Hand-over after a visit to a rental firm that hires spraying equipment to rice and orchard growers.

They want an agricultural spraying hexacopter drone. Hirers change weekly, few are trained, and the aircraft is loaded, packed away and knocked about several times a day.

What it must do:
- Carry 10 litres (10 kg) of spray. A careless hirer must not be able to fill in more.
- Stay up ten minutes from a full tank, drawing no more than 3.9 kW at 44.4 V.
- Take off full at no more than 23.5 kg, the limit their operating permit is written for.
- Spray 1 to 1.5 litres a minute over a swath of at least 4 m, in straight rows under satellite guidance.
- If one motor dies, let the pilot put it down under power.

Size: at most 2.2 m across ready to fly. Stowed with its batteries on, it goes into a van bay 800 mm square and 750 mm high. One person readies and stows it without tools, and nothing may come loose that can be lost.

It must take what they already own:
- Two battery packs in series, each 22.2 V, 17 Ah, 190 x 68 x 70 mm and 1.95 kg, with 7 mm AS150 plugs on 90 mm leads.
- A transfer pump with a 25 mm spout for filling.

It works outdoors in drizzle and in its own spray drift, and is rinsed with a low-pressure hose each evening.

Volume is 300 a year. Our cost should stay under 2,600 euros without packs and transmitter; they compare us with cheap imports and buy by the dozen.

We have the usual workshop for this trade: sheet metal, machining, printing, routing, welding and assembly. Regular suppliers cover castings, forgings, composites, plastics, rubber, springs, electronics and finishing.

The designer's answer:

**What the rotors must lift**

My parts add up to about 15.3 kg, and wiring to 0.5 kg. With 10 kg of liquid that is 25.8 kg, over the permit's 23.5 kg. I size everything for the heavier figure: 25.8 x 9.81 / 6 = 42 N a rotor in hover. The structure is sized for 75 N at one motor. For handling, I take a 20 N sideways knock on a hanging nozzle.

With one motor dead and the opposite one throttled back, four rotors carry 63 N each. I expect 74 N at 5,600 rpm, so there is some reserve for a landing.

**Rotor size against ten minutes**

The packs hold 44.4 V x 17 Ah = 755 Wh. At 3.9 kW that is 11.6 minutes to empty. Hover power varies inversely with propeller diameter, so 500 mm propellers in place of 620 mm would need about 4.8 kW and last 9.4 minutes.

The 2.2 m limit would allow 713 mm propellers on a 743 mm radius. They would lengthen each arm by 93 mm, on an aircraft that is already too heavy. I settle on 620 mm propellers at 650 mm radius, which leaves 30 mm between neighbouring tips.

Each rotor needs about 1.2 N m at 4,200 rpm. A direct-drive outer-rotor motor rated at 1.5 N m, with a 3 N m peak, gives this without a gearbox. Its 8 mm shaft runs in two sealed 698 bearings.

**Where the liquid and the batteries go**

A tank on top would put the filler above the electronics. I hang the tank between the legs, centred under the body, and strap the packs on the hatch above, where they can be changed quickly. The filler stands behind the body, so its cap lifts clear. A loose cap would soon be lost, and a strap outside would wind up as it turns. A coiled rubber cord therefore hangs inside, with a 34 mm bar that catches under the 30 mm mouth. The bar has a nylon core, since plain rubber would fold and slip out at a tug of one or two newtons. The 25 mm spout leaves room for the 2.5 mm cord.

The tank encloses about 13.7 litres. A sloping duct joins it to the filler. On level ground, the liquid covers the duct near 10 litres, and the trapped air stops the filling.

Without a drain, leftover spray would run over whoever pulls a hose off. The outlet elbow is the lowest point of the suction line, so it carries a hand valve. Its spout stands 176 mm above the ground and empties the tank into a tray.

**Folding into the van bay**

An arm laid sideways would measure 428 mm from joint to motor, but the next joint is only 222 mm away. The arms would have to cross at different heights. Folding upward puts the hinge pin on top, where lift tries to open the joint, and the arms would stand about 940 mm high even on 130 mm shorter legs, too tall for the van bay.

I fold them down, with the pin 21 mm below the arm's axis. Lift then shuts the joint. At 75 N the moment is 75 x 0.428 = 32 N m. Two setting screws 35 mm above the pin take it as 920 N of pressure, so the latch carries none of it.

The latch holds the arm against downward loads. An arched link and a cam lever pull an estimated 350 N, 45 mm above the pin. That resists 16 N m, or 37 N pushing down at the motor, the arm's own weight included. The cam stops 20 degrees past centre, and a sprung ball holds the lever down as a second safeguard.

The price is tall legs. The nozzles swing through about 520 mm below the pins. With the pins 424 mm up they would dig in by about 95 mm, and the aircraft would have to be lifted to fold its arms. The legs hold the pins at 554 mm, so the nozzles pass about 35 mm over level ground and the aircraft stays on its feet.

**Arms and plates at this price**

Carbon-fibre laminate would be many times stiffer, so plates and tubes could be thinner and lighter. The cost target decides for phenolic laminate in the plates, walls and tubes. The arm tube is 30 mm across with a 1.5 mm wall. Where it leaves the sleeve, 75 N x 372 mm gives 31 MPa; what the tube bears wet and after long vibration must be had from its supplier. Taking 7 GPa for the material, its end rises about 7 mm in hover. That is soft, and vibration has to be tested.

**Spraying 4 m from a 1.3 m base**

A 4 m boom breaks the size limit and is the first thing a hirer would bend. I hang a spinning-disc nozzle under each side motor, 1.3 m apart, and let disc and downwash spread the spray. The discs need little pressure, so one 5 L/min diaphragm pump serves both.

Unfolded, the discs clear the ground by 263 mm. With the arms folded, the nozzles would meet in the middle, so each rod first swings 30 degrees aside on a friction joint.

**Holding a row**

Two satellite receivers with compasses stand on folding masts, higher than the packs and away from the 88 A leads. The 4 mm rods are 316 stainless steel, which hardly disturbs a compass. A screwed collar locks each mast and stays captive on its rod when undone.

**How the pieces are made at 300 a year**

- Plates and walls are routed, which needs no tooling. The walls are held by tabs.
- Hinge roots are sawn from an extruded aluminium profile and machined. Sleeves, links and levers are milled.
- Motor mounts number 1,800 a year, enough for a die-casting tool. The casting combines tube socket, controller tray, cooling fins and two toes that guard the lamp. It needs draft on its sides and a slide for the socket.
- Blades are moulded in glass-filled nylon, 1,800 of each hand. Each turns on a hardened shoulder bolt seated above and below the blade, because it pulls an estimated 2 kN at 5,600 rpm. That is about 21 MPa beside the bush, and wet nylon's life under it must be proved by spinning.
- The tank is rotation-moulded in HDPE, with a cheaper tool than blow moulding needs.
- Legs are bent from 16 x 2 mm aluminium tube.

Motor kits, speed controllers, pump, nozzle motors, flight electronics, fittings and transmitter are bought.

**Power, leads and hoses**

Four deck plugs are the only isolator. The middle two sockets feed the distribution board, and a 150 A fuse links the outer two. With a pack strapped in place, its 90 mm leads fall just short of reaching both outer sockets. That is meant to keep a hirer from shorting a pack through the link, and the fuse backs it up. Leads vary by more than those few millimetres, so the outer sockets must move further apart. Where the leads leave the firm's packs is assumed, so the new spacing must be tried on them. Each arm has its own 40 A fuse.

Arm leads pass through a 22 mm bore in the hinge, with slack for folding. Hoses run outside, up the rear legs and along the side arms, where leaks show.

**Assembly and service**

Roots, spacers and leg sockets go on the bottom plate, followed by the electronics. Arms are built on the bench and pinned on, and then get their nozzles and motors. Walls and top plate close the body, then latches and masts are fitted. The cradle goes up with pump, legs and tank as one unit. Nozzle hoses, lid, hatch, propellers and packs follow.

To take an arm off, open its latch, unplug its leads under the hatch, cut their tie, and draw its hinge clip and pin; a side arm also needs its nozzle hose off. Pump, flow meter and level sensor unplug.

**Check against the brief**

- 10 litres: the volume is met. The filling stop isn't: with the nose 5 degrees low, the rear duct lets in about 1.1 litres too many. Its mouth must move to the tank's middle, and then be tested.
- Ten minutes at 3.9 kW: to be tested. An estimated 88 A x 44.4 V already reaches the 3.9 kW, so weight must come off for this too. At full weight the packs are empty after 11.6 minutes, and a fifth kept in reserve leaves 9.3. The margin has to come from the load lightening as it sprays.
- 23.5 kg: missed by about 2.3 kg. Under this permit it may take off with only 7.7 litres. Carbon-fibre laminate alone can't save that, as the phenolic pieces weigh about 1.8 kg in all; motor mounts, hinge parts and the rest of the airframe must get lighter too, by enough to carry baffles as well, to be worked out and costed.
- 2.2 m ready to fly: met, 1.92 m over the blade tips.
- Van bay: met, about 630 x 580 mm and 670 mm high to the battery straps.
- One motor dead: to be tested. The other four would need about 1.8 N m, above their continuous rating, so it is for landing only.
- 1 to 1.5 L/min: within the pump's rating, to be tested with the hoses. The 4 m swath and the row guidance are to be tested.
- 25 mm spout: met. The filler's mouth is 30 mm. Packs: they fit by size, but whether their leads reach isn't shown until the new sockets are tried.
- No tools: met. Nothing loose: met for arms, blades, rods and masts, and for the filler cap on its cord. One person: to be tested. The arms fold while the aircraft stands on its legs, but its 15.8 kg must still be lifted into the van.
- Drizzle and rinsing: to be tested. The electronics bay has foam seals and floor drains, but is not watertight, so its distribution board must be coated. What spray drift does to motors, lenses and hoses must be tested too.
- Daily knocks: not shown. The 20 N on a nozzle puts about 22 MPa in its rod, but landing loads on legs and latches must be worked out and drop-tested.
- 2,600 euros: not costed, which must be done before release. Phenolic laminate, direct drive, hand folding and the rotation-moulded tank serve it.

Another weak spot: the tank has no baffle against sloshing. Sloshing can upset the aircraft, so baffles must be moulded in and flight-tested.

Open points, still missing from the model:
- Holding up its release: the 2.3 kg and what the baffles add to it, the baffles themselves, the filler duct's mouth, the board's coating and the socket spacing.

design.py (build123d, millimetres) builds the pieces and their assembly, and ends with product, the parts list, where each made piece names the folder of its shop programs. Its other words: bodies: what moves as one, the first standing still; joins: how the copies of a body hold; joints: a tree, each at 0 in the pose drawn; stops: copies that meet at the end of a range; followers: pushed along until they touch; order: each copy with the way it comes from, and how far; show: about six seconds of the product at work; comes_out: pulls right out; beside: lies by the product; carries: the load of its use; yearly: how many are made in a year; spec: the ratings, loads, sizes and flows of such a product; drives: what moves each axis; tools: tool points with their payload; balances: it walks, flies, swims or balances; harnesses: wires and cables with their ends, holds and runs, cut to length; tolerances: datums, sizes and fits that matter, by piece. Part 1 of 4:

FILE: design.py
"""Crop-spraying hexacopter, 10 litres. The front is -y; arm 1 points along +x, and the others follow anticlockwise."""

from math import atan2, cos, degrees, hypot, pi, radians, sin, sqrt, tan

from build123d import *


# Skeleton
ARMS = range(6)
ARM_STEP = 60
ARM_Z = 575
JOINT_R = 222
ROTOR_R = 650
SIDE_ARMS = (0, 3)
ROTOR_ANGLES = (89, -5, 4, 87, -31, 30)
SIDES = (1, -1)
CORNERS = [(1, 1), (-1, 1), (-1, -1), (1, -1)]
CLEAR_M3, CLEAR_M4 = 3.4, 4.5

# Body
PLATE_T = 3
BAY_LOW, BAY_HIGH = -21, 17  # from the arm axis
BAY_H = BAY_HIGH - BAY_LOW
FLOOR_Z, ROOF_Z = ARM_Z + BAY_LOW, ARM_Z + BAY_HIGH
BELLY_Z, DECK_Z = FLOOR_Z - PLATE_T, ROOF_Z + PLATE_T
PLATE_FLAT, PLATE_CORNER = 196, 213
EDGE_RECESS, RECESS_HALF = 3, 66
WALL_R, WALL_HALF = 186, 85.2
TAB_X, TAB_L = 38, 24
HATCH_R, OPENING_R = 118, 98
LID_T, STRAP_WAY = 1, 1.5  # the straps run in channels between the hatch and an unpierced lid under it
SEAL_R, SEAL_T, SEAL_REBATE = 103, 2, 1.4  # the lid squeezes a foam ring by 30%
HATCH_Z = DECK_Z + LID_T + PLATE_T
BAY_DRAIN_R = 165
EDGE_SPACER_R, HATCH_SPACER_R, SPACER_D, SPACER_TAP = 176, 107, 6, 7
GROMMET_HOLE = 7
ANTENNA_GROMMET = (190, -26)
PUMP_GROMMET, SENSOR_GROMMET = (58, 176), (-141, -110)
AERIAL_GROMMETS = [(40, 176), (-34, 176)]
BELLY_GROMMETS = [PUMP_GROMMET, SENSOR_GROMMET, AERIAL_GROMMETS[0]]
STATUS_X, STATUS_SLOT_AT, STATUS_SLOT = 22, (-48, 3), (20, 10)  # slots are placed from the middle of their wall
PORT_AT, PORT, NOTCH_W, NOTCH_R = (62, 0), (12, 20), 18, 189.5
SLOT_SEAL, SLOT_SEAL_HOLE = (28, 28, 3), -8  # foam behind each slot; its hole takes the lamp's lead, or lies on the wall

# Folding joint, from the middle of the joint face
JOINT_W, ROOT_L, ROOT_BAR, ROOT_FACE_T, ROOT_BACK_T = 38, 60, 5, 8, 3
BAFFLE_T, BAFFLE_HOLE = 12, 13  # foam closes the root outside the walls, and keeps the leads off its edges
ROOT_WINDOWS, ROOT_WINDOW_D = [(-45, 0), (-23, 0)], 18
ROOT_ROWS, ROOT_SCREW_Y = (168, 186, 204), 14  # rows from the aircraft's centre
WIRE_BORE, WIRE_BORE_Z, WIRE_CHAMFER = 22, -1, 1
PIVOT_Z, KNUCKLE_R, KNUCKLE_W, HINGE_PIN_D = -21, 4.5, 24, 5
SIDE_PLAY = 0.15
FOLD_ANGLE, FOLD_STOP_Z = 90, -31
FLANGE_T, FLANGE_LOW, FLANGE_HIGH = 12, -16, 19
# The setting screws' flat tips bear on the root. With the latch shut they are run in until all play is gone, then a quarter turn more:
# the link, a spring of 1.5 kN/mm, then pulls about 350 N, and the greased lever shuts with 25 to 40 N at its tip.
SETTING_SCREWS, SETTING_D = [(14 * s, 14) for s in SIDES], 5
SLEEVE_L, SLEEVE_D, SLEEVE_FLOOR, SLIT_W = 56, 34, 8, 1.5
PINCH_X, PINCH_Z, PINCH_W = (27.5, 52.5), -22, 11
CROSS_BOLT_X, CROSS_BOLT_HOLE = 33, 4.2
SAW_D, SAW_AT = 50, (37.5, -33)
LATCH_Z, LINK_X, LINK_W, LATCH_W, EYE_R, LATCH_PIN_D = 24, -4, 10, 18, 3.8, 4
HINGE_CLIP_SIZE, LATCH_CLIP_SIZE, SHAFT_CLIP_SIZE = (4, 9, 0.7), (3.2, 7, 0.6), (6, 12, 0.7)  # DIN 6799: groove, outside, thickness
PIN_PLAY, PIN_FLOAT, CLIP_PLAY = 0.04, 0.2, 0.05
LUG_BACK, LUG_TOP, HEEL_SEAT = 5, 27.5, 19.3
CAM_R, CAM_THROW, CAM_PAST = 5, 2.3, 20  # the shut cam stands 20 degrees, or 0.14 mm, past centre
CAM_AT = (-CAM_THROW * cos(radians(CAM_PAST)), CAM_THROW * sin(radians(CAM_PAST)))
LEVER_X = FLANGE_T + CAM_R - CAM_AT[0]
ARCH_AT, ARCH_R, ARCH_T = (12.5, 5.5), 12.5, 5
LINK_ANGLE, LEVER_ANGLE, FORK_DEPTH = 60, 80, 14
LATCH_REST = SLEEVE_D / 2 - LATCH_Z  # the shut lever and the link's foot both stand on the sleeve
WAVE_GAP, WAVE_SQUEEZE = 0.7, 0.25  # wave springs, drawn as plain rings, hold the open link and the folded blades
PLUNGER_D, PLUNGER_L, PLUNGER_COLLAR, BALL_D, BALL_STROKE, BALL_PRELOAD = 6, 7, 1, 5, 1.6, 0.3  # the lever's safety detent
PLUNGER_SEAT, BALL_DEPTH = PLUNGER_L - PLUNGER_COLLAR + 0.2, BALL_D / 2 - BALL_STROKE
BEAK_AT, BEAK_R = (11.3, 2.3), 1.2  # from the lever's pin: the ball snaps under this beak of the link

# Arm tube and pod, from the point where the motor axis meets the tube axis
TUBE_D, TUBE_WALL, TUBE_SEAT = 30, 1.5, 30.1
SOCKET_MOUTH, SOCKET_FLOOR, SOCKET_D = -93, -48, 35
TUBE_START = JOINT_R + SLEEVE_FLOOR
TUBE_L = ROTOR_R + SOCKET_FLOOR - TUBE_START
POD_SCREW_X, POD_SCREW_TILT, POD_SCREW_R = (-80, -71), 14, 19.5
POD_SCREW_ANGLES = (POD_SCREW_TILT, -POD_SCREW_TILT, 180 - POD_SCREW_TILT, 180 + POD_SCREW_TILT)
LEAD_HOLE_X, LEAD_HOLE_D = -58, 7  # for the nozzle lead; a drain on the other four arms
POD_TAIL, POD_NOSE = -43.5, 48
POD_PLAN = [(POD_TAIL, 20, 7), (-14, 35.5, 30), (15, 35.5, 30), (POD_NOSE, 20.5, 7)]
POD_DRAFT, POD_WALL, POD_DEPTH, FIN_H, FIN_PITCH = 8, 2, 18.5, 2.5, 7
POD_FLOOR = -POD_DEPTH + FIN_H + POD_WALL
COVER_H, COVER_WALL = 13, 1.8
PILLARS, PILLAR_D, MOTOR_SCREW_SEAT = [(14 * i, 22 * j) for i, j in CORNERS], 8, -16.8
ROD_SCREW_Y = 21
DRAIN_X, DRAIN_D = -4.5 * FIN_PITCH, 2.5
LENS_W, LENS_H, LENS_DEPTH, LENS_WALL, LENS_DRAFT = 34, 13, 6.5, 1.6, 0.15
TOE_X, TOE_W, TOE_H = POD_NOSE + 3.5, 4, 11  # two toes guard each lens
SOCKET_RIBS, RIB_H = (-62, -58, -54, -50), 0.8
PHASE_X, PHASE_HOLE = 21, 13
ESC_SIZE, ESC_X = (54, 30, 10), 2
LAMP_BOARD = (28, 10, 1)
LENS_BACK = POD_NOSE - 6

# Motor, from its seat on the pod
MOTOR_D, BASE_T, BASE_RIM, BEARING_TOP = 70, 5, 2.5, 26.5
SHAFT_D, BEARING_D, BEARING_W, INNER_RING_D, RACE_D, RACE_W = 8, 19, 6, 11.5, 10, 3  # bearing 698, sealed, C3
JOURNAL_D, BELL_SEAT_D = SHAFT_D - 0.01, SHAFT_D + 0.03  # g5 slides through the bearings, s6 in the bell
BEARING_SEAT = BEARING_D - 0.012  # N6; retaining compound keeps the ring when the base is hot
STATOR_D, STATOR_BORE, STATOR_Z, STATOR_H, STATOR_TEETH = 62, 24, 7.3, 18, 24
RING_D, RING_BORE, RING_Z, RING_H, MAGNETS, AIR_GAP = 69, 66.4, 6, 23, 28, 0.5
PRELOAD_GAP = 0.5  # a wave spring under the bell preloads both bearings with 30 N
BELL_D, BELL_LOW, BELL_RIM, BELL_TOP, SHAFT_HEAD_D, SHAFT_HEAD_H = 71, BEARING_TOP + PRELOAD_GAP, 32.5, 34.5, 11, 2
FAN_SLOTS, FAN_W, FAN_R, FAN_TOP = 8, 14, 22, 31.3  # the bell's slots draw air in over the base's rim and up through the windings
SHIM_T, BOND_GAP = 0.5, 0.02

# Propeller, from the top of the bell
HUB_L, HUB_W, HUB_FOOT, HUB_PLATE_T, HUB_SCREW_Y = 66, 20, 8, 3, 10
POST_L, POST_W, POST_D = 30, 12, 9
HUB_WINDOWS, HUB_WINDOW_D = [(11 * s, 0) for s in SIDES], 8
BLADE_PIVOT, BLADE_ROOT_T, BLADE_ROOT_R = 23, 6, 13
# A blade pulls 2 kN at 5600 rpm. Its bolt's shoulder is seated in both hub and plate, so that the thread takes none of it.
BLADE_BOLT_D, BLADE_SHOULDER, BOLT_SEAT, BOLT_THREAD, BOLT_THREAD_L = 6, 14, 3.2, 5, 6
BUSH_D, THRUST_D, THRUST_T = 10, 18, 0.5
BLADE_Z = HUB_FOOT + THRUST_T + BLADE_ROOT_T / 2
WAVE_Z = BLADE_Z + BLADE_ROOT_T / 2 + THRUST_T
HUB_H = WAVE_Z + WAVE_GAP
PROP_D, BLADE_LAND, BLADE_ANGLE, STOW_ANGLE = 620, 0.9, 105, 86
# A rotor lifts 41 N at 4200 rpm and 1.17 N m, and 74 N at 5600 rpm and 2.1 N m
# Blades are paired to 0.1 g, and each bell and each propeller is balanced to G6.3 with dabs of epoxy
# From the pivot: station, leading edge, trailing edge, thickness, pitch angle
BLADE_ROWS = [(8, 12, -12, 5.8, 0), (16, 12.6, -13, 5.8, 1), (28, 14.2, -21, 5.6, 8), (42, 16, -28.6, 5.2, 13.4), (64, 17.8, -33, 4.7, 16),
              (95, 18.5, -31.5, 4.2, 14.8), (140, 17, -27, 3.6, 12.5), (200, 14, -20.5, 2.8, 10.2), (PROP_D / 2 - BLADE_PIVOT, 8, -10.5, 1.6, 8)]
BLADE_SECTIONS, BLADE_TIP_R, BLADE_TIP_RAKE = 48, 5, 15

# Legs and cradle
LEG_D, LEG_WALL, LEG_OFFSET, LEG_BEND_R = 16, 2, 38, 70
LINER_D, LINER_L, LINER_TAP = LEG_D - 2 * LEG_WALL - 0.3, 50, 6  # bonded into each leg, it makes up for the cradle screw's hole
LEG_X = ROOT_ROWS[1] * cos(radians(ARM_STEP)) + LEG_OFFSET * sin(radians(ARM_STEP))
LEG_Y = ROOT_ROWS[1] * sin(radians(ARM_STEP)) - LEG_OFFSET * cos(radians(ARM_STEP))
LEG_FLANGE_T, LEG_SOCKET_H, LEG_SOCKET_D, LEG_SCREW_DROP, LEG_SEAT = 4, 26, 22, 16, 16.1
LEG_TOP, KNEE_Z, FOOT = BELLY_Z - LEG_FLANGE_T, 265, (256, 238, 9)  # tall enough for the arms and nozzles to fold clear of the ground
LEG_SPLAY = degrees(atan2(FOOT[1] - LEG_Y, FOOT[0] - LEG_X))
LEG_RUN = hypot(FOOT[0] - LEG_X, FOOT[1] - LEG_Y)
LEG_BEND = degrees(atan2(LEG_RUN, KNEE_Z - FOOT[2]))
KNEE_CUT = LEG_BEND_R * tan(radians(LEG_BEND / 2))
THIGH_L, SHIN_L = LEG_TOP - KNEE_Z - KNEE_CUT, hypot(LEG_RUN, KNEE_Z - FOOT[2]) - KNEE_CUT
RAIL_Z, RAIL_D, RAIL_WALL = 376, 16, 1
PLUG_L, PLUG_SEAT, PLUG_SEAT_L, PLUG_HEAD_D = 11, 14.5, 11, 15.6
TEE_D, TEE_H, TEE_STOP, TEE_REACH, TEE_BRANCH, TEE_SIDE, TEE_SEAT = 21, 26, 10, 37, 25, 23, 12.5
TEE_BLEND = 1.2  # half the wall; the plugs' heads keep the rails out of this radius at the sockets' floors
CROSS_RAIL_L, SIDE_RAIL_L = 2 * (LEG_X - TEE_STOP - TEE_BLEND), 2 * (LEG_Y - TEE_STOP - TEE_BLEND)
SIDE_RAIL_X = LEG_X - TEE_BRANCH
CUSHION_D, CUSHION_L, CUSHION_Y, RUBBER_GRIP = 22, 60, 50, 0.5

# Tank, from the middle of its floor
TANK_Z, TANK_H, TANK_WALL = RAIL_Z + CUSHION_D / 2, 155, 2.5
TANK_L, TANK_W, BULGE_L, BULGE_W = 330, 224, 244, 268
OUTLET_D, OUTLET_END, NECK_LIP, TANK_BLEND = 52, -110, 7, 1.8
# A plinth under the floor drops between the rails: the cushions locate it sideways, the front rail and the pump's clamps lengthwise.
PLINTH_W, PLINTH_DROP, PLINTH_PLAY, TIE_T = 2 * SIDE_RAIL_X - CUSHION_D, 18, 1.5, 1.5
PLINTH_Y = (RAIL_D / 2 + TIE_T + PLINTH_PLAY - LEG_Y, LEG_Y - TEE_D / 2 - PLINTH_PLAY)
SUMP = [(81, -PLINTH_DROP), (77, -64), (OUTLET_D / 2, -87)]
FILLER_Y, FILLER_D, FILLER_W, FILLER_LOW, FILLER_SHOULDER, FILLER_END = 224, 38, 50, 84, 130, 150
FILLER_MOUTH, DUCT_D, DUCT_Z, DUCT_SLOPE = 30, 40, 108, 20  # at 10 litres the liquid covers the duct, and the air above it ends the filling
CAP_WALL, CAP_DEPTH = 2.5, 20
VENT_D, GASKET_T, GASKET_SQUEEZE, STRAINER_T = 4, 2, 0.5, 0.5
TETHER_R, TETHER_D, TETHER_DROP, TETHER_BAR = 8, 2.5, 53, (4, 34)  # the bar has a stiff nylon core and is longer than the filler's mouth is wide
CAP_BITE, CAP_TURNS, CAP_BLEND = 0.7, 1.5, 0.9  # the cap's thread is low enough to strip off its core
NECK_PITCH, THREAD_H, THREAD_TIP, THREAD_PLAY, THREAD_AT = 4, 1.2, 0.9, 0.3, 10  # the thread starts that far from the cap's floor
RIDGE_AT = THREAD_AT + THREAD_PLAY * (1 + tan(radians(30)))  # a tight cap bears on the flank of the neck's thread
OUTLET_CAP_Z = TANK_Z + OUTLET_END - 2 * GASKET_T - STRAINER_T  # the strainer lies between two gaskets
FILLER_CAP_Z = TANK_Z + FILLER_END + GASKET_T
SUCTION_D, DELIVERY_D, BRANCH_D = 12, 8, 6  # push-in hose sizes
SPOUT_L, STEM_END, STEM_SEAT, STEM_GRIP = 32, 73, 26, 19  # with its collet, a 12 mm push-in fitting takes 23 mm of stem
TAP_Y, TAP_D, TAP_H, TAP_STEM_D, TAP_BORE, TAP_SPOUT = -24, 10, 12, 6, 5, (-38, -17)  # drain valve, from the outlet elbow's corner
SENSOR_AT, SENSOR_D, SENSOR_BOSS = (-13.5, -5), 8, 16  # inside the gasket's seat
TANK_PAD, TANK_PAD_Y = (150, 30, 12), 60  # squeezed by a quarter between tank and body

# Pump, from its axis at the face between motor and head
PUMP_AT = (7, 165, 327)
PUMP_PORT_X, PUMP_FOOT_Z, PUMP_FOOT_T, BUFFER_H, BUFFER_STUD = -35, 26, 3, 8, 10
PUMP_HEAD, PUMP_HEAD_L, PUMP_TIES = (50, 48, 8), 47, [(19.5 * i, 18.5 * j) for i, j in CORNERS]
PUMP_BOLTS = [(38 + 13 * i, 27 * j) for i, j in CORNERS]
CLAMP_X, CLAMP_W, CLAMP_DROP, CLAMP_EAR, CLAMP_BOLT_Y = (19, 70), 14, 12, 5, 14
PUMP_PLATE_Z = RAIL_Z - CLAMP_DROP - PLATE_T
HOSE_TEE_AT, HOSE_TEE_EYE = (-2, 178, PUMP_PLATE_Z + PLATE_T + 8), 11
PUMP_ELBOW_Y, METER_Y, METER_L = 50, -44, 52
SUCTION_REACH, ELBOW_REACH, ELBOW_GRIP, TEE_ARM, COLLET_H = 25, 19, 14, 17, 4
ELBOW_Z = OUTLET_CAP_Z - STEM_END + STEM_GRIP - SUCTION_REACH

# Drop rod and nozzle; the nozzle is measured from the joint of its cap and body
ROD_D, ROD_WALL, ROD_L = 16, 1.5, 188
ROD_FLANGE_T, ROD_PIVOT_DROP, ROD_BOLT_HOLE, WASHER_T = 5, 24, 5.1, 1
ROD_SWING = 30  # swung aside, the two nozzles pass each other when the arms fold
LAP_W, LAP_GAP, LAP_STOP, CHEEK_R = 15, 1.2, 8, 9  # the half lap of bracket and head, from its pivot
HEAD_D, HEAD_DROP, HEAD_PLUG_L, HEAD_BORE, HEAD_BORE_TOP = 19, 24, 16, 9, -18
ROD_LEAD_AT, ROD_LEAD_TILT, ROD_LEAD_D = (0, -HEAD_D / 2, -16), 45, 6
SPOT_D, SPOT_DEPTH, ROD_LEAD_DEPTH = 7.5, 3.3, 12  # the lead's hole starts on a spot face
NOZZLE_D, NOZZLE_HEAD_D, NOZZLE_H, NOZZLE_FLOOR, NOZZLE_BORE, NOZZLE_ROD_Z = 50, 64, 33, 4, 25, 7
NOZZLE_Z = -POD_DEPTH - ROD_PIVOT_DROP - HEAD_DROP - ROD_L - NOZZLE_ROD_Z
NOZZLE_SCREW_Z, NOZZLE_SCREW_SEAT, SPINNER_SCREW_Y, SPINNER_L = -4.5, 23.5, 8, 17
DISC_HUB_TOP, DISC_HUB_LOW, DISC_LOW, DISC_GROOVES, DISC_BLEND = -39, -44.5, -50, 24, 1.1
FEED_D, FEED_WALL, FEED_R, FEED_TILT, FEED_UP, FEED_DOWN = 5, 1, 21, 10, 22, 41
BARB_NECK, BARB_L, FEED_SCREW_AT = 4.2, 4, -22

# Folding antenna masts, from the deck. The lock collar screws down the mast's heel, over the base's fork and tight onto its plinth;
# screwed off and lifted, it lets the mast lie down toward the rear.
MAST_R, MAST_D, MAST_L, MAST_GRIP, MAST_ANGLE = ROOT_ROWS[1], 4, 138, 8, 90
MAST_SPAN, MAST_FOOT_T, MAST_TOE_W, MAST_SLOT, MAST_PLINTH = 38, 2, 7, (10, 15), 6
MAST_FORK_D, MAST_FORK_TOP, MAST_THREAD, MAST_PITCH = 9.95, 16.5, 8, 1
MAST_PIVOT_Z, MAST_PIN_D, MAST_PIN_SEAT, MAST_PIN_L, MAST_PLAY = 13, 2, 1.98, 8, 0.1
HEEL_NECK_D, HEEL_SHOULDER, HEEL_FLOOR, HEEL_TOP = 4.5, 6, 7.5, 14.5  # from the pivot
COLLAR_D, COLLAR_TIP_D, COLLAR_WAIST, COLLAR_TOP = 13, 8.5, 20, 33
COLLAR_BORE, COLLAR_SKIRT, COLLAR_TAP, COLLAR_DRILL = 10, 18, 29, 31.5
COLLAR_LIFT = MAST_PIVOT_Z + HEEL_SHOULDER - MAST_PLINTH
MAST_FLOOR = MAST_PIVOT_Z + HEEL_FLOOR
SEAT_Z = DECK_Z + MAST_FLOOR + MAST_L
SEAT_D, SEAT_T, PUCK_D, PUCK_H, BOOT_Y, BOOT_L = 38, 4, 66, 15, -22, 4

# Batteries and electronics
BATTERY, BATTERY_END, BATTERY_X, GRIP_T = (68, 190, 70), (48, 54, 0.5), 36.5, 1.5
BATTERY_Z = HATCH_Z + GRIP_T
STRAP_Y, STRAP_W, STRAP_T, CHANNEL_W = 44, 20, 1.2, 21
POWER_Y, RED_X, BLACK_X, POWER_D, POWER_DROP, POWER_SEAM, POWER_PLUG_H = 144, (40, -20), (20, -40), 12, 9, 16, 34
BULLET_D, BULLET_L, SHROUD_D, SHROUD_L, GRIP_D, CUP_H = 7, 9, 10, 12, 13, 8  # AS150: the bullet ends 3 mm inside its shroud
PACK_LEAD = 90  # too short for one pack to reach both outer sockets
FUSE_Y, FUSE_SEAT, FUSE_STRIP, FUSE_STUD_X, FUSE_STUD_L, LUG_T = 84, 8, 0.8, 15, 10, 1  # MIDI fuse
BALANCE_AT = [(62, 136), (-62, 136)]
BOARD_FLAT, BOARD_T, POST_H, POST_R, POST_ANGLES = 62, 1.6, 5, 62, (30, 150, 210, 330)
BOARD_Z = FLOOR_Z + POST_H
BOARD_POWER_Y, BOARD_SIGNAL_Y, BOARD_MAINS = -5, 9, [(-9, 52), (9, 52)]
TERMINAL, TERMINAL_STUD_L, PIN_ROWS, PIN_PITCH, PIN_HOLE = (9, 9, 9), 9, 4, 2.54, 1.5
TERMINAL_Z = BOARD_Z + BOARD_T + TERMINAL[2]
CONTROLLER, DAMPER_T = (40, 54, 16), 4
CONTROLLER_Z = BOARD_Z + BOARD_T + DAMPER_T
MODULE, MODULE_AT = (40, 28, 12), (0, -140)
RECEIVER, RECEIVER_AT = (42, 26, 12), (-122, 62)
TIE_MOUNT_R, ANTENNA_TIE_X, ANTENNA_TIE_Y = 122, 90, -30
DIPOLE_D, DIPOLE_L, DIPOLE_STEM_D, DIPOLE_STEM_L = 5, 53, 2.2, 66
# A tight grommet grips the stiff stem of each dipole: one in the pump plate, one in the bottom plate
DIPOLE_SEATS = [(98, 189, PUMP_PLATE_Z), (*AERIAL_GROMMETS[1], BELLY_Z)]
DIPOLES = [(x, y, z + rise) for (x, y, z), rise in zip(DIPOLE_SEATS, (45, 7))]

# Transmitter, from the middle of its back
RADIO, RADIO_AT, RADIO_TURN = (170, 172, 56), (416, -596), -4
RADIO_SEAM, RADIO_FULLNESS, RADIO_TAPER = 32, 3, 0.04  # the plan lies between an ellipse and a square, and narrows toward the aerials
# From the seam: share of the plan's size, height
RADIO_FRONT = [(1, 0), (0.985, 6), (0.945, 11.5), (0.885, 16), (0.815, 19), (0.74, 21), (0.66, 22.3), (0.58, 23.1), (0.5, 23.6), (0.42, 23.9), (0.34, 24)]
RADIO_BACK = [(1, 0), (0.997, -6), (0.985, -12), (0.962, -18), (0.925, -23.5), (0.875, -27.5), (0.815, -30.5), (0.75, -RADIO_SEAM)]
STICKS, STICK_WELL, STICK_Z = [(44 * s, 26) for s in SIDES], 48, 47
TRIMS, TRIM_WELL, TRIM_STEM_D, TRIM_Z = [(54 * s, -13) for s in SIDES], 16, 7, 50
TOGGLES, TOGGLE_D = [(s * x, 62, z) for s in SIDES for x, z in ((37, 51), (52, 48.5))], 11
RADIO_SCREEN, RADIO_SCREEN_AT = (82, 60, 4), (0, -34, 49.5)
RADIO_BUTTON_AT, RADIO_EYE_AT, RADIO_LAMP_AT = (0, 57, 52), (0, 6, RADIO[2]), (-12, 2)
AERIAL_AT, AERIAL_SOCKET_L, AERIAL_L, AERIAL_SPLAY, AERIAL_RISE = (41, 74, 24), 18, 100, 36, 20
# The phone holder tilts on a friction hinge; its tray is measured from that hinge
HOLDER_PIVOT, HOLDER_TILT, HOLDER_ARM_W, HOLDER_KNUCKLE, HOLDER_PIN_D = (0, 80, 72), 24, 11, 14, 5
KNUCKLE_L, NECK_RISE = 19, 15
TRAY_W, TRAY_L, TRAY_T, TRAY_LIP, TRAY_REST, JAW_BAR = 72, 116, 8, 12, 60, (40, 3)
PHONE, PHONE_SCREEN = (155, 76, 8), (130, 68, 0.6)


def polar(radius, angle):
    return radius * cos(radians(angle)), radius * sin(radians(angle))


EDGE_SPACERS = [polar(EDGE_SPACER_R, ARM_STEP * (k + 0.5)) for k in ARMS]
HATCH_SPACERS = [polar(HATCH_SPACER_R, 90 * k) for k in range(4)]
BAY_DRAINS = [polar(BAY_DRAIN_R, ARM_STEP * (k + 0.5)) for k in ARMS]
BOARD_POSTS = [polar(POST_R, angle) for angle in POST_ANGLES]
ANTENNA_GROMMETS = [(s * ANTENNA_GROMMET[0], ANTENNA_GROMMET[1]) for s in SIDES]
FUSE_SCREWS, FUSE_STUDS = [(6 * s, FUSE_Y) for s in SIDES], [(s * FUSE_STUD_X, 0) for s in SIDES]


# Features

def outline(points, plane=Plane.XY):
    """A closed outline; a third number rounds that corner."""
    area = sum(a[0] * b[1] - a[1] * b[0] for a, b in zip(points, [*points[1:], points[0]]))
    with BuildSketch(plane) as shape:
        Polygon(*[p[:2] for p in (points if area > 0 else points[::-1])], align=None)
        for x, y, *radius in points:
            if radius:
                fillet(shape.vertices().sort_by_distance((x, y, 0))[0], radius[0])
    return shape.sketch


def both_sides(points):
    """Half an outline, completed about the x axis."""
    return [*points, *[(x, -y, *r) for x, y, *r in points[::-1]]]


def turned(profile, mode=Mode.ADD):
    revolve(outline(profile, Plane.XZ), Axis.Z, mode=mode)


def rod(d, start, end, end_d=None, mode=Mode.ADD):
    way = Vector(end) - Vector(start)
    plane = Plane(origin=start, z_dir=way)
    add(Solid.make_cone(d / 2, end_d / 2, way.length, plane) if end_d else Solid.make_cylinder(d / 2, way.length, plane), mode=mode)


def bore(d, start, end, end_d=None):
    rod(d, start, end, end_d, Mode.SUBTRACT)


def disc(d, low, high, at=((0, 0),), mode=Mode.ADD):
    with Locations(*[(x, y, (low + high) / 2) for x, y in at]):
        Cylinder(d / 2, high - low, mode=mode)


def holes(d, low, high, at=((0, 0),)):
    disc(d, low, high, at, Mode.SUBTRACT)


def block(x, y, z, radius=0, mode=Mode.ADD):
    corners = [(x[i], y[j], radius)[:3 if radius else 2] for i, j in ((0, 0), (1, 0), (1, 1), (0, 1))]
    extrude(outline(corners, Plane.XY.offset(z[0])), z[1] - z[0], mode=mode)


def across(points, width, mode=Mode.ADD):
    """A side outline, extruded evenly to both sides."""
    extrude(outline(points, Plane.XZ), width / 2, both=True, mode=mode)


def evenly(rows, count):
    """Rows at even steps of their first size, on smooth curves that pass through the given rows and never overshoot them."""
    steps = [b[0] - a[0] for a, b in zip(rows, rows[1:])]
    rates = [[(v - u) / h for u, v in zip(a, b)] for a, b, h in zip(rows, rows[1:], steps)]
    slopes = [rates[0], *[[3 * (g + h) * p * q / ((g + 2 * h) * q + (2 * g + h) * p) if p * q > 0 else 0 for p, q in zip(a, b)]
                          for a, b, g, h in zip(rates, rates[1:], steps, steps[1:])]]
    slopes.append([(3 * rate - slope) / 2 for rate, slope in zip(rates[-1], slopes[-1])])
    found = []
    for n in range(count):
        x = rows[0][0] + n * sum(steps) / (count - 1)
        k = max(i for i in range(len(steps)) if rows[i][0] <= x)
        t, h = (x - rows[k][0]) / steps[k], steps[k]
        found.append([(1 - t)**2 * ((1 + 2 * t) * a + t * h * p) + t**2 * ((3 - 2 * t) * b + (t - 1) * h * q)
                      for a, b, p, q in zip(rows[k], rows[k + 1], slopes[k], slopes[k + 1])])
    return found


def span(size):
    return -size / 2, size / 2


def ring(outside, inside, length):
    with BuildPart() as part:
        disc(outside, 0, length)
        holes(inside, 0, length)
    return part.part


def pad(size, radius, edge=0):
    with BuildPart() as part:
        block(span(size[0]), span(size[1]), (0, size[2]), radius)
        if edge:
            fillet(part.edges().group_by(Axis.Z)[-1], edge)
    return part.part


# Body

def body_plate(rows):
    """The six-sided blank with its wall slots and the holes for roots and spacers."""
    tip = (PLATE_FLAT / cos(radians(30)) - PLATE_CORNER) * tan(radians(60))
    corner = [(PLATE_CORNER, -tip, 6), (PLATE_CORNER, tip, 6)]
    inner = PLATE_FLAT - EDGE_RECESS
    edge = [(PLATE_FLAT, -RECESS_HALF - 6, 4), (inner, -RECESS_HALF, 4), (inner, RECESS_HALF, 4), (PLATE_FLAT, RECESS_HALF + 6, 4)]
    rim = [(*polar(hypot(x, y), degrees(atan2(y, x)) + ARM_STEP * (k + shift)), r)
           for k in ARMS for shift, run in ((0, corner), (0.5, edge)) for x, y, r in run]
    with BuildPart() as part:
        extrude(outline(rim), PLATE_T)
        with BuildSketch():
            with PolarLocations(WALL_R + PLATE_T / 2, len(ARMS), ARM_STEP / 2), Locations((0, TAB_X), (0, -TAB_X)):
                SlotCenterToCenter(TAB_L + 0.2, PLATE_T + 0.2, rotation=90)
            with PolarLocations(0, len(ARMS)), Locations(*[(x, s * ROOT_SCREW_Y) for x in rows for s in SIDES]):
                Circle(CLEAR_M3 / 2)
        extrude(amount=PLATE_T, mode=Mode.SUBTRACT)
        holes(CLEAR_M3, 0, PLATE_T, EDGE_SPACERS + HATCH_SPACERS)
    return part.part


def make_top_plate():
    with BuildPart() as part:
        add(body_plate(ROOT_ROWS))
        holes(2 * OPENING_R, 0, PLATE_T)
        holes(2 * SEAL_R, PLATE_T - SEAL_REBATE, PLATE_T)
        with BuildSketch(), PolarLocations(0, 1, ARM_STEP / 2), Locations((NOTCH_R + NOTCH_W / 2, PORT_AT[0])):
            RectangleRounded(NOTCH_W, NOTCH_W, 4)
        extrude(amount=PLATE_T, mode=Mode.SUBTRACT)
        holes(POWER_D + 0.3, 0, PLATE_T, [(x, POWER_Y) for x in RED_X + BLACK_X])
        holes(GROMMET_HOLE, 0, PLATE_T, ANTENNA_GROMMETS)
    return part.part


def make_bottom_plate():
    with BuildPart() as part:
        add(body_plate(ROOT_ROWS[::2]))
        holes(CLEAR_M3, 0, PLATE_T, BOARD_POSTS + FUSE_SCREWS + BAY_DRAINS)
        holes(GROMMET_HOLE, 0, PLATE_T, BELLY_GROMMETS + AERIAL_GROMMETS[1:])
    return part.part


def make_hatch():
    """Underside up, with the straps' channels, which drain at its rim."""
    outer = BATTERY_X + (BATTERY[0] + STRAP_T) / 2
    with BuildPart() as part:
        with BuildSketch():
            Circle(HATCH_R)
            with Locations(*[(i * outer, j * STRAP_Y) for i, j in CORNERS]):
                SlotCenterToCenter(STRAP_W + 1, 3.2, rotation=90, mode=Mode.SUBTRACT)
            with Locations((0, STRAP_Y), (0, -STRAP_Y)):
                SlotCenterToCenter(STRAP_W + 1, 5.5, rotation=90, mode=Mode.SUBTRACT)
        extrude(amount=PLATE_T)
        holes(CLEAR_M3, 0, PLATE_T, HATCH_SPACERS)
        with Locations(*[(0, s * STRAP_Y, PLATE_T) for s in SIDES]):
            Box(2 * HATCH_R, CHANNEL_W, 2 * STRAP_WAY, mode=Mode.SUBTRACT)
    return part.part


def make_bay_lid():
    with BuildPart() as part:
        disc(2 * HATCH_R, 0, LID_T)
        holes(CLEAR_M3, 0, LID_T, HATCH_SPACERS)
    return part.part


def make_bay_seal():
    return ring(2 * SEAL_R, 2 * OPENING_R, SEAL_T)


def make_side_wall():
    with BuildPart() as part:
        with BuildSketch():
            Rectangle(2 * WALL_HALF, BAY_H - 0.1)
            with Locations((TAB_X, 0), (-TAB_X, 0)):
                Rectangle(TAB_L, BAY_H + 2 * PLATE_T - 0.4)
                with GridLocations(TAB_L + 2.8, BAY_H - 0.1, 2, 2):  # cutter reliefs at the tabs' roots
                    Circle(1.5, mode=Mode.SUBTRACT)
        extrude(amount=PLATE_T)
    return part.part


def slotted_wall(at, size):
    with BuildPart() as part:
        add(make_side_wall())
        with BuildSketch(), Locations(at):
            RectangleRounded(*size, 2)
        extrude(amount=PLATE_T, mode=Mode.SUBTRACT)
    return part.part


def make_rear_wall():
    return slotted_wall(STATUS_SLOT_AT, STATUS_SLOT)


def make_port_wall():
    return slotted_wall(PORT_AT, PORT)


def make_slot_seal():
    with BuildPart() as part:
        add(pad(SLOT_SEAL, 3))
        holes(3, 0, SLOT_SEAL[2], [(SLOT_SEAL_HOLE, 0)])
    return part.part


def make_spacer():
    with BuildPart() as part:
        disc(SPACER_D, 0, BAY_H)
        for end, way in ((0, 1), (BAY_H, -1)):
            bore(3, (0, 0, end), (0, 0, end + way * SPACER_TAP))
            bore(2.5, (0, 0, end), (0, 0, end + way * (SPACER_TAP + 2)))
    return part.part


# Folding joint

def root_profile():
    ear = 2 * LINK_X
    with BuildSketch(Plane.XZ) as shape:
        add(outline([(-ROOT_L, BAY_LOW, 1), (ear, BAY_LOW, 0.5), (ear, FOLD_STOP_Z, 1), (-3.5, FOLD_STOP_Z, 1), (3, PIVOT_Z - 3), (0, PIVOT_Z),
                     (0, LATCH_Z), (ear, LATCH_Z), (ear, BAY_HIGH, 0.5), (-ROOT_L, BAY_HIGH, 1)]))
        with Locations((0, PIVOT_Z)):
            Circle(KNUCKLE_R)
        with Locations((LINK_X, LATCH_Z)):
            Circle(-LINK_X)
        with Locations(((ROOT_BACK_T - ROOT_L - ROOT_FACE_T) / 2, BAY_LOW + BAY_H / 2)):
            RectangleRounded(ROOT_L - ROOT_FACE_T - ROOT_BACK_T, BAY_H - 2 * ROOT_BAR, 1.2, mode=Mode.SUBTRACT)
    return shape.sketch


def make_hinge_root():
    gap, ears = KNUCKLE_W / 2 + SIDE_PLAY, (HEEL_SEAT, LATCH_Z - LINK_X + 1)
    with BuildPart() as part:
        extrude(root_profile(), JOINT_W / 2, both=True)
        bore(WIRE_BORE, (-ROOT_L, 0, WIRE_BORE_Z), (0, 0, WIRE_BORE_Z))
        bore(WIRE_BORE, (-WIRE_CHAMFER, 0, WIRE_BORE_Z), (0, 0, WIRE_BORE_Z), WIRE_BORE + 2 * WIRE_CHAMFER)
        fork = [(-gap, FOLD_STOP_Z - 1), (gap, FOLD_STOP_Z - 1), (gap, PIVOT_Z + 6.7, 2.2), (-gap, PIVOT_Z + 6.7, 2.2)]
        extrude(outline(fork, Plane.YZ), KNUCKLE_R + 0.05, both=True, mode=Mode.SUBTRACT)  # its back wall stops the folded arm
        block((2 * LINK_X - 1, 1), (-LINK_W / 2, LINK_W / 2 + WAVE_GAP), ears, mode=Mode.SUBTRACT)
        bore(HINGE_PIN_D, (0, -JOINT_W, PIVOT_Z), (0, JOINT_W, PIVOT_Z))
        bore(LATCH_PIN_D, (LINK_X, -JOINT_W, LATCH_Z), (LINK_X, JOINT_W, LATCH_Z))
        for s in SIDES:
            block((2 * LINK_X - 1, 1), sorted((s * LATCH_W / 2, s * JOINT_W)), ears, mode=Mode.SUBTRACT)
        holes(ROOT_WINDOW_D, BAY_LOW, BAY_HIGH, ROOT_WINDOWS)
        holes(3, 0, BAY_HIGH, [(x - JOINT_R, s * ROOT_SCREW_Y) for x in ROOT_ROWS for s in SIDES])
        holes(3, BAY_LOW, 0, [(x - JOINT_R, s * ROOT_SCREW_Y) for x in ROOT_ROWS[::2] for s in SIDES])
    return part.part


def make_root_baffle():
    with BuildPart() as part:
        add(pad((JOINT_W, BAY_H - 2 * ROOT_BAR, BAFFLE_T), 1))
        holes(BAFFLE_HOLE, 0, BAFFLE_T)
    return part.part


def make_hinge_sleeve():
    chin, crown, rib, lug_r = PIVOT_Z - KNUCKLE_R, PIVOT_Z + KNUCKLE_R, -SLEEVE_D / 2 - 1.5, 3.5
    neck = sqrt(SLEEVE_D**2 - PINCH_W**2) / 2
    half = [(KNUCKLE_W / 2, chin), (KNUCKLE_W / 2, FLANGE_LOW), (JOINT_W / 2, FLANGE_LOW, 1), (JOINT_W / 2, FLANGE_HIGH, 5),
            (LATCH_W / 2, FLANGE_HIGH, 3.2), (LATCH_W / 2, LUG_TOP, 1)]
    with BuildPart() as part:
        with BuildSketch(Plane.YZ.offset(FLANGE_T)) as barrel:
            Circle(SLEEVE_D / 2)
            Rectangle(PINCH_W, -chin, align=(Align.CENTER, Align.MAX))
            fillet([v for v in barrel.vertices() if abs(v.Y + neck) < 0.01], 5.1)
        extrude(amount=SLEEVE_L - FLANGE_T)
        first, last = PINCH_X
        across([(FLANGE_T, SLEEVE_D), (FLANGE_T, chin), (FLANGE_T + 1, chin), (FLANGE_T + 1, rib, 3.2), (first - lug_r, rib, 3.2), (first - lug_r, chin, 3.4),
                (first + lug_r, chin, 3.4), (first + lug_r, rib, 3.2), (last - lug_r, rib, 3.2), (last - lug_r, chin, 3.4),
                (SLEEVE_L, chin, 3.4), (SLEEVE_L, SLEEVE_D)], JOINT_W, Mode.INTERSECT)
        extrude(outline([*half, *[(-y, *rest) for y, *rest in half[::-1]]], Plane.YZ), FLANGE_T)
        block((0, LUG_BACK), span(JOINT_W), (FLANGE_HIGH, LUG_TOP), mode=Mode.SUBTRACT)
        rod(2 * KNUCKLE_R, (0, -KNUCKLE_W / 2, PIVOT_Z), (0, KNUCKLE_W / 2, PIVOT_Z))
        across([(0, PIVOT_Z), (0, crown), (-1.15, crown), (-1.8, crown - 0.4)], KNUCKLE_W)  # the cutter's run-out
        bore(TUBE_SEAT, (SLEEVE_FLOOR, 0, 0), (SLEEVE_L, 0, 0))
        bore(TUBE_SEAT, (SLEEVE_L - 0.5, 0, 0), (SLEEVE_L, 0, 0), TUBE_SEAT + 1)
        bore(WIRE_BORE, (0, 0, WIRE_BORE_Z), (SLEEVE_FLOOR, 0, WIRE_BORE_Z))
        bore(WIRE_BORE, (WIRE_CHAMFER, 0, WIRE_BORE_Z), (0, 0, WIRE_BORE_Z), WIRE_BORE + 2 * WIRE_CHAMFER)
        bore(HINGE_PIN_D, (0, -JOINT_W, PIVOT_Z), (0, JOINT_W, PIVOT_Z))
        bore(CROSS_BOLT_HOLE, (CROSS_BOLT_X, -JOINT_W, 0), (CROSS_BOLT_X, JOINT_W, 0))
        for y, z in SETTING_SCREWS:
            bore(SETTING_D, (0, y, z), (FLANGE_T, y, z))
        for x in PINCH_X:
            bore(3, (x, 0, PINCH_Z), (x, PINCH_W, PINCH_Z))
            bore(CLEAR_M3, (x, 0, PINCH_Z), (x, -PINCH_W, PINCH_Z))
        with BuildSketch(Plane.XZ), Locations((SAW_AT[0] + SAW_D / 2, SAW_AT[1])):  # the slit ends in the saw's curve
            SlotCenterToCenter(SAW_D, SAW_D)
        extrude(amount=SLIT_W / 2, both=True, mode=Mode.SUBTRACT)
    return part.part


def make_latch_link():
    reach, (x, z) = LEVER_X - LINK_X, ARCH_AT
    inner, beak = ARCH_R - ARCH_T, (reach + BEAK_AT[0], BEAK_AT[1])
    under, over = [(beak[0] + u, beak[1] + v) for u, v in (polar(BEAK_R, -50), polar(BEAK_R, 78))]
    with BuildPart() as part:
        with BuildSketch(Plane.XZ) as side:
            with Locations(ARCH_AT):
                Circle(ARCH_R)
                Circle(inner, mode=Mode.SUBTRACT)
                Rectangle(3 * ARCH_R, 2 * ARCH_R, align=(Align.CENTER, Align.MAX), mode=Mode.SUBTRACT)
            with Locations((0, 0), (reach, 0)):
                Circle(EYE_R)
            with Locations(beak):
                Circle(BEAK_R)
            add(outline([(x - ARCH_R, z), (-5.8, 0.7), polar(EYE_R, 223), polar(EYE_R, -12), (x - inner, z)]))  # the heel stops the open link
            add(outline([(x + inner, z), (reach - EYE_R, 0), (reach - EYE_R, LATCH_REST, 1), (reach + 2, LATCH_REST, 1), under, over, (x + ARCH_R, z)]))
            fillet([side.vertices().sort_by_distance((x + s * ARCH_R, z, 0))[0] for s in SIDES], 3.2)
            with Locations((0, 0), (reach, 0)):
                Circle(LATCH_PIN_D / 2, mode=Mode.SUBTRACT)
        extrude(amount=LINK_W / 2, both=True)
    return part.part


def make_latch_lever():
    x, z = CAM_AT
    with BuildPart() as part:
        across([(x, z + CAM_R), (19, 4, 12), (33, 10, 1), (36.5, 8, 1), (27, 0.5, 12), (20, LATCH_REST, 2), (14, LATCH_REST, 2),
                (9, z - CAM_R, 6), (x, z - CAM_R)], LATCH_W)
        rod(2 * CAM_R, (x, -LATCH_W / 2, z), (x, LATCH_W / 2, z))
        block((-2 * CAM_R, FORK_DEPTH), span(LINK_W + 2 * SIDE_PLAY), span(4 * CAM_R), mode=Mode.SUBTRACT)
        bore(LATCH_PIN_D, (0, -LATCH_W, 0), (0, LATCH_W, 0))
        bore(PLUNGER_D, (FORK_DEPTH, 0, 0), (FORK_DEPTH + PLUNGER_SEAT, 0, 0))
        bore(PLUNGER_D - 0.2, (FORK_DEPTH, 0, 0), (FORK_DEPTH + PLUNGER_SEAT + 0.5, 0, 0))
    return part.part


def make_detent_plunger():
    r, room, lip, floor = PLUNGER_D / 2 + 0.02, BALL_D / 2 + 0.05, sqrt(BALL_D**2 / 4 - BALL_DEPTH**2), -BALL_D
    with BuildPart() as part:
        turned([(lip, 0), (r + 0.25, 0), (r + 0.25, -PLUNGER_COLLAR), (r, -PLUNGER_COLLAR), (r, 0.5 - PLUNGER_L), (r - 0.5, -PLUNGER_L), (0, -PLUNGER_L),
                (0, floor), (room, floor), (room, -0.4)])
    return part.part


def make_detent_ball():
    with BuildPart() as part:
        Sphere(BALL_D / 2)
    return part.part


def clip_groove(grip, clip):
    """Both flanks of the groove for a clip that lies that far under a head."""
    return -grip, -grip - clip[2] - CLIP_PLAY


def clevis_pin(d, grip, clip, stock=0):
    r, head, root, (near, far) = (d - PIN_PLAY) / 2 + stock, d / 2 + 1.4, clip[0] / 2, clip_groove(grip + PIN_FLOAT, clip)
    with BuildPart() as part:
        turned([(0, 1.5), (head - 0.5, 1.5), (head, 1), (head, 0), (r, 0), (r, near), (root, near), (root, far), (r, far),
                (r, far - 1.4 + stock), (r - 0.4 - stock, far - 1.8), (0, far - 1.8)])
    return part.part


def make_hinge_pin():
    return clevis_pin(HINGE_PIN_D, JOINT_W, HINGE_CLIP_SIZE)


def make_latch_pin():
    return clevis_pin(LATCH_PIN_D, LATCH_W, LATCH_CLIP_SIZE)


# Arm and pod

def make_arm_tube():
    shift = ROTOR_R - TUBE_START
    with BuildPart() as part:
        rod(TUBE_D, (0, 0, 0), (TUBE_L, 0, 0))
        bore(TUBE_D - 2 * TUBE_WALL, (0, 0, 0), (TUBE_L, 0, 0))
        bore(CROSS_BOLT_HOLE, (CROSS_BOLT_X - SLEEVE_FLOOR, -TUBE_D, 0), (CROSS_BOLT_X - SLEEVE_FLOOR, TUBE_D, 0))
        for x in POD_SCREW_X:
            for angle in POD_SCREW_ANGLES:
                bore(3.2, (x + shift, *polar(10, angle)), (x + shift, *polar(TUBE_D, angle)))
        bore(LEAD_HOLE_D, (LEAD_HOLE_X + shift, 0, 0), (LEAD_HOLE_X + shift, 0, -TUBE_D))
    return part.part


def pod_form(height, edge, inset=0):
    """The pod's drafted body above (or, with a negative height, below) the seam."""
    with BuildPart() as part:
        with BuildSketch():
            add(outline(both_sides(POD_PLAN)))
            if inset:
                offset(amount=-inset)
        extrude(amount=height, taper=POD_DRAFT)
        fillet(part.edges().group_by(Axis.Z)[-1 if height > 0 else 0], edge)
    return part.part


def lens_section(x, grow=0, *blend):
    half, corner = LENS_W / 2 + grow, max([2.5 + grow, *blend])
    return outline([(-half, grow, *blend), (-half + 2, -LENS_H - grow, corner), (half - 2, -LENS_H - grow, corner), (half, grow, *blend)], Plane.YZ.offset(x))


def mount_outside():
    """The solid skin of the motor mount: finned tray, toes and ribbed tube socket."""
    r = SOCKET_D / 2
    ridge = POD_SCREW_R / cos(radians(POD_SCREW_TILT))
    with BuildPart() as part:
        add(pod_form(-POD_DEPTH, 5))
        grooves = [(FIN_PITCH * (n + 0.5), 1.7, FIN_H - POD_DEPTH) for n in (-5, -4, -1, 0, 3, 4, 5)]
        for x, half, root in grooves + [(x, 5.2, MOTOR_SCREW_SEAT) for x, y in PILLARS if y > 0]:
            across([(x - half, root), (x + half, root), (x + half + 0.6, root - 3), (x - half - 0.6, root - 3)], 2 * MOTOR_D, Mode.SUBTRACT)
        revolve(outline([(SOCKET_MOUTH, 0), (SOCKET_MOUTH, r), (POD_TAIL - 1.7, r), (POD_TAIL - 0.6, 8), (POD_TAIL - 0.2, 0)]), Axis.X)
        with BuildSketch(Plane.YZ.offset(SOCKET_FLOOR)):
            Circle(r)
            Rectangle(2 * r, r, align=(Align.CENTER, Align.MIN), mode=Mode.SUBTRACT)
        extrude(amount=12)
        for x in SOCKET_RIBS:
            revolve(outline([(x - 1.3, r - 1), (x + 1.3, r - 1), (x + 0.7, r + RIB_H), (x - 0.7, r + RIB_H)]), Axis.X)
        for s in SIDES:
            near, far = s * (LENS_W / 2 + 0.3), s * (LENS_W / 2 + 0.3 + TOE_W)
            extrude(outline([(LENS_BACK - 6, near), (TOE_X, near, 1.5), (TOE_X, far, 1.5), (LENS_BACK - 6, far)]), -TOE_H, taper=2)
        for s in SIDES:  # pads for the socket screws
            for way in SIDES:
                x0, x1, lean = POD_SCREW_X[0] - 6, POD_SCREW_X[1] + 6, 9 * tan(radians(POD_SCREW_TILT))
                loft([outline([(x0 + d, 0), (x1 - d, 0), (x1 - d, s * y), (x0 + d, s * y)], Plane.XY.offset(z))
                      for d, y, z in ((0, ridge, 0), (0.5, ridge - lean, way * 9))], ruled=True)
    return part.part


def mount_room():
    """The tray's room for the speed controller, with the notch for the lens."""
    with BuildPart() as part:
        add(pod_form(POD_FLOOR, 2, POD_WALL))
        extrude(lens_section(LENS_BACK - 2), 12)
    return part.part


def mount_bosses():
    with BuildPart() as part:
        for x, y in PILLARS:
            rod(PILLAR_D + 1.5, (x, y, POD_FLOOR - 1), (x, y, COVER_H), PILLAR_D)
        for s in SIDES:
            rod(8, (0, s * ROD_SCREW_Y, POD_FLOOR - 1), (0, s * ROD_SCREW_Y, POD_FLOOR + 7), 7)
            rod(9, (0, s * ROD_SCREW_Y, POD_FLOOR - 1), (0, s * ROD_SCREW_Y, -POD_DEPTH), 8)
    return part.part

def make_motor_mount():
    with BuildPart() as part:
        add(mount_outside())
        add(mount_room(), mode=Mode.SUBTRACT)
        add(mount_bosses())
        bore(TUBE_SEAT, (SOCKET_MOUTH, 0, 0), (SOCKET_FLOOR, 0, 0))
        bore(TUBE_SEAT + 1, (SOCKET_MOUTH, 0, 0), (SOCKET_MOUTH + 0.5, 0, 0), TUBE_SEAT)
        bore(WIRE_BORE, (SOCKET_FLOOR, 0, 0), (POD_TAIL + 5, 0, 0))
        holes(CLEAR_M4, -POD_DEPTH, COVER_H, PILLARS)
        holes(3, -POD_DEPTH, 8 - POD_DEPTH, [(0, s * ROD_SCREW_Y) for s in SIDES])
        holes(2.5, -POD_DEPTH, 9.3 - POD_DEPTH, [(0, s * ROD_SCREW_Y) for s in SIDES])
        holes(LEAD_HOLE_D, -SOCKET_D, 0, [(LEAD_HOLE_X, 0)])
        holes(DRAIN_D, -POD_DEPTH, 0, [(DRAIN_X, 0)])
        for x in POD_SCREW_X:
            for angle in POD_SCREW_ANGLES:
                bore(3, (x, *polar(10, angle)), (x, *polar(SOCKET_D, angle)))
    return part.part


def cover_openings():
    with BuildPart() as part:
        disc(PILLAR_D + 0.5, COVER_H - COVER_WALL, COVER_H, PILLARS)
        disc(BEARING_D + 2, COVER_H - COVER_WALL, COVER_H)
        disc(PHASE_HOLE + 1, COVER_H - COVER_WALL, COVER_H, [(PHASE_X, 0)])
    return part.part


def make_pod_cover():
    with BuildPart() as part:
        add(pod_form(COVER_H, 4))
        add(pod_form(COVER_H - COVER_WALL, 4 - COVER_WALL, COVER_WALL), mode=Mode.SUBTRACT)
        add(cover_openings(), mode=Mode.SUBTRACT)
    return part.part


def lens_outside():
    with BuildPart() as part:
        loft([lens_section(0), lens_section(LENS_DEPTH, -LENS_DRAFT)], ruled=True)
        chamfer(part.edges().group_by(Axis.X)[-1], 0.8)
    return part.part


def lens_room():
    with BuildPart() as part:
        loft([lens_section(0, -LENS_WALL, 1), lens_section(LENS_DEPTH - LENS_WALL, -LENS_WALL - LENS_DRAFT, 1)], ruled=True)
        fillet(part.edges().group_by(Axis.X)[-1], LENS_WALL / 2)
    return part.part


def make_lamp_lens():
    with BuildPart() as part:
        add(lens_outside())
        add(lens_room(), mode=Mode.SUBTRACT)
    return part.part


def make_lamp_board():
    return pad(LAMP_BOARD, 1)


def make_speed_controller():
    return pad(ESC_SIZE, 3, 1)


# Motor

def make_motor_base():
    r, seat, hub = MOTOR_D / 2, BEARING_SEAT / 2, STATOR_BORE / 2 - BOND_GAP
    with BuildPart() as part:
        turned([(seat + 0.3, 0), (r - 1.5, 0), (r, 1.5), (r, BASE_RIM), (r - 5.5, BASE_T), (hub + 2, BASE_T), (hub + 2, STATOR_Z),
                (hub, STATOR_Z), (hub, BEARING_TOP - 1.3), (hub - 0.5, BEARING_TOP - 0.5), (seat + 0.3, BEARING_TOP - 0.5), (seat, BEARING_TOP - 0.8),
                (seat, BEARING_TOP - BEARING_W), (seat - 1, BEARING_TOP - BEARING_W), (seat - 1, BEARING_W), (seat, BEARING_W), (seat, 0.3)])
        holes(4, 0, BASE_T, PILLARS)
        holes(PHASE_HOLE, 0, BASE_T, [(s * PHASE_X, 0) for s in SIDES])
    return part.part


def make_stator():
    r = STATOR_D / 2
    with BuildPart() as part:
        with BuildSketch():
            Circle(r)
            with PolarLocations(r - 4, STATOR_TEETH, 180 / STATOR_TEETH):
                Rectangle(10, 1.6, mode=Mode.SUBTRACT)
        extrude(amount=STATOR_H)
        with PolarLocations(r - 5, STATOR_TEETH), Locations((0, 0, STATOR_H / 2)):  # windings
            Box(7, 4.6, STATOR_H + 2)
        turned([(STATOR_BORE / 2 + 2, 3), (r - 11, 3), (r - 11, STATOR_H), (STATOR_BORE / 2 + 2, STATOR_H)], Mode.SUBTRACT)
        holes(STATOR_BORE, 0, STATOR_H)
    return part.part


def make_magnet_ring():
    face = STATOR_D / 2 + AIR_GAP
    with BuildPart() as part:
        disc(RING_D, 0, RING_H)
        holes(RING_BORE, 0, RING_H)
        with PolarLocations(face + 1, MAGNETS), Locations((0, 0, STATOR_Z - RING_Z + STATOR_H / 2)):
            Box(2, 5.5, STATOR_H)
    return part.part


def fan_slots():
    with BuildSketch() as shape:
        with PolarLocations(FAN_R + FAN_W, FAN_SLOTS, 180 / FAN_SLOTS):
            SlotCenterToCenter(2 * FAN_W, FAN_W)
    return shape.sketch


def bell_blank():
    r, seat, ceiling = BELL_D / 2, RING_BORE / 2 - BOND_GAP, RING_Z + RING_H
    with BuildPart() as part:
        turned([(SHAFT_D / 2, BELL_LOW), (seat - 0.3, BELL_LOW), (seat, BELL_LOW + 0.3), (seat, ceiling), (r, ceiling), (r, BELL_RIM - 0.4), (r - 0.4, BELL_RIM),
                (19, BELL_RIM), (17, BELL_TOP), (SHAFT_D / 2 + 0.3, BELL_TOP), (SHAFT_D / 2, BELL_TOP - 0.3)])
    return part.part


def make_motor_bell():
    with BuildPart() as part:
        add(bell_blank())
        extrude(Pos(0, 0, BELL_LOW) * fan_slots(), FAN_TOP - BELL_LOW, mode=Mode.SUBTRACT)
        holes(4, BELL_LOW, BELL_TOP, [(0, s * HUB_SCREW_Y) for s in SIDES])
    return part.part


def shaft_form(stock=0):
    r, seat, head = JOURNAL_D / 2 + stock, BELL_SEAT_D / 2 + stock, SHAFT_HEAD_D / 2 - 0.02
    root, (near, far), top = SHAFT_CLIP_SIZE[0] / 2, clip_groove(SHIM_T, SHAFT_CLIP_SIZE), BELL_TOP + SHAFT_HEAD_H
    with BuildPart() as part:
        turned([(0, -3), (r - 0.5 - stock, -3), (r, stock - 2.5), (r, far), (root, far), (root, near), (r, near), (r, BELL_LOW), (seat, BELL_LOW + 0.3),
                (seat, BELL_TOP), (head, BELL_TOP), (head, top - 0.4), (head - 0.4, top), (0, top)])
    return part.part


def make_motor_shaft():
    return shaft_form()


# Propeller

def hub_plan():
    with BuildSketch() as shape:
        SlotOverall(HUB_L, HUB_W)
        SlotOverall(POST_L, POST_W, rotation=90)
        fillet([v for v in shape.vertices() if abs(abs(v.Y) - HUB_W / 2) < 0.01 and abs(v.X) < POST_W], 5.5)
    return shape.sketch


def make_propeller_hub():
    posts, pivots = [(0, s * HUB_SCREW_Y) for s in SIDES], [(s * BLADE_PIVOT, 0) for s in SIDES]
    with BuildPart() as part:
        extrude(hub_plan(), HUB_FOOT)
        disc(POST_D, HUB_FOOT, HUB_H, posts)
        holes(SHAFT_HEAD_D + 0.1, 0, SHAFT_HEAD_H + 0.5)
        holes(CLEAR_M4, 0, HUB_H, posts)
        holes(HUB_WINDOW_D, 0, HUB_FOOT, HUB_WINDOWS)
        holes(BOLT_THREAD, 0, HUB_FOOT, pivots)
        holes(BLADE_BOLT_D, HUB_FOOT - BOLT_SEAT, HUB_FOOT, pivots)
    return part.part


def hub_plate_blank():
    with BuildPart() as part:
        extrude(hub_plan(), HUB_PLATE_T)
        holes(CLEAR_M4, 0, HUB_PLATE_T, [(0, s * HUB_SCREW_Y) for s in SIDES])
        holes(HUB_WINDOW_D, 0, HUB_PLATE_T, HUB_WINDOWS)
    return part.part


def make_hub_plate():
    with BuildPart() as part:
        add(hub_plate_blank())
        holes(BLADE_BOLT_D, 0, HUB_PLATE_T, [(s * BLADE_PIVOT, 0) for s in SIDES])
    return part.part


def make_blade_bush():
    r = BUSH_D / 2
    with BuildPart() as part:  # knurled, and moulded into the blade's root
        turned([(BLADE_BOLT_D / 2, -BLADE_ROOT_T / 2), (r, -BLADE_ROOT_T / 2), (r, BLADE_ROOT_T / 2), (BLADE_BOLT_D / 2, BLADE_ROOT_T / 2)])
    return part.part


def blade_section(row, hand):
    """An aerofoil with a small land at each edge."""
    x, lead, trail, thick, pitch = row
    shares = [(1 - cos(pi * n / 8)) / 2 for n in range(9)]

    def skin(way, part):
        for s in shares:
            y = lead + (trail - lead) * s
            bulge = 2.6 * sqrt(s) * (1 - s) * (thick - BLADE_LAND) * part
            yield Vector(x, hand * y, y * tan(radians(pitch)) + way * (BLADE_LAND / 2 + bulge))

    camber = 0.5 + 0.3 * sin(pi / 2 * min(1, x / 60))**4  # the neck is symmetric
    upper, lower = list(skin(1, camber)), list(skin(-1, 1 - camber))
    return Wire([Edge.make_spline(upper, parameters=[sqrt(s) + s for s in shares]), Edge.make_line(upper[-1], lower[-1]),
                 Edge.make_spline(lower, parameters=[sqrt(s) + s for s in shares]), Edge.make_line(lower[0], upper[0])])
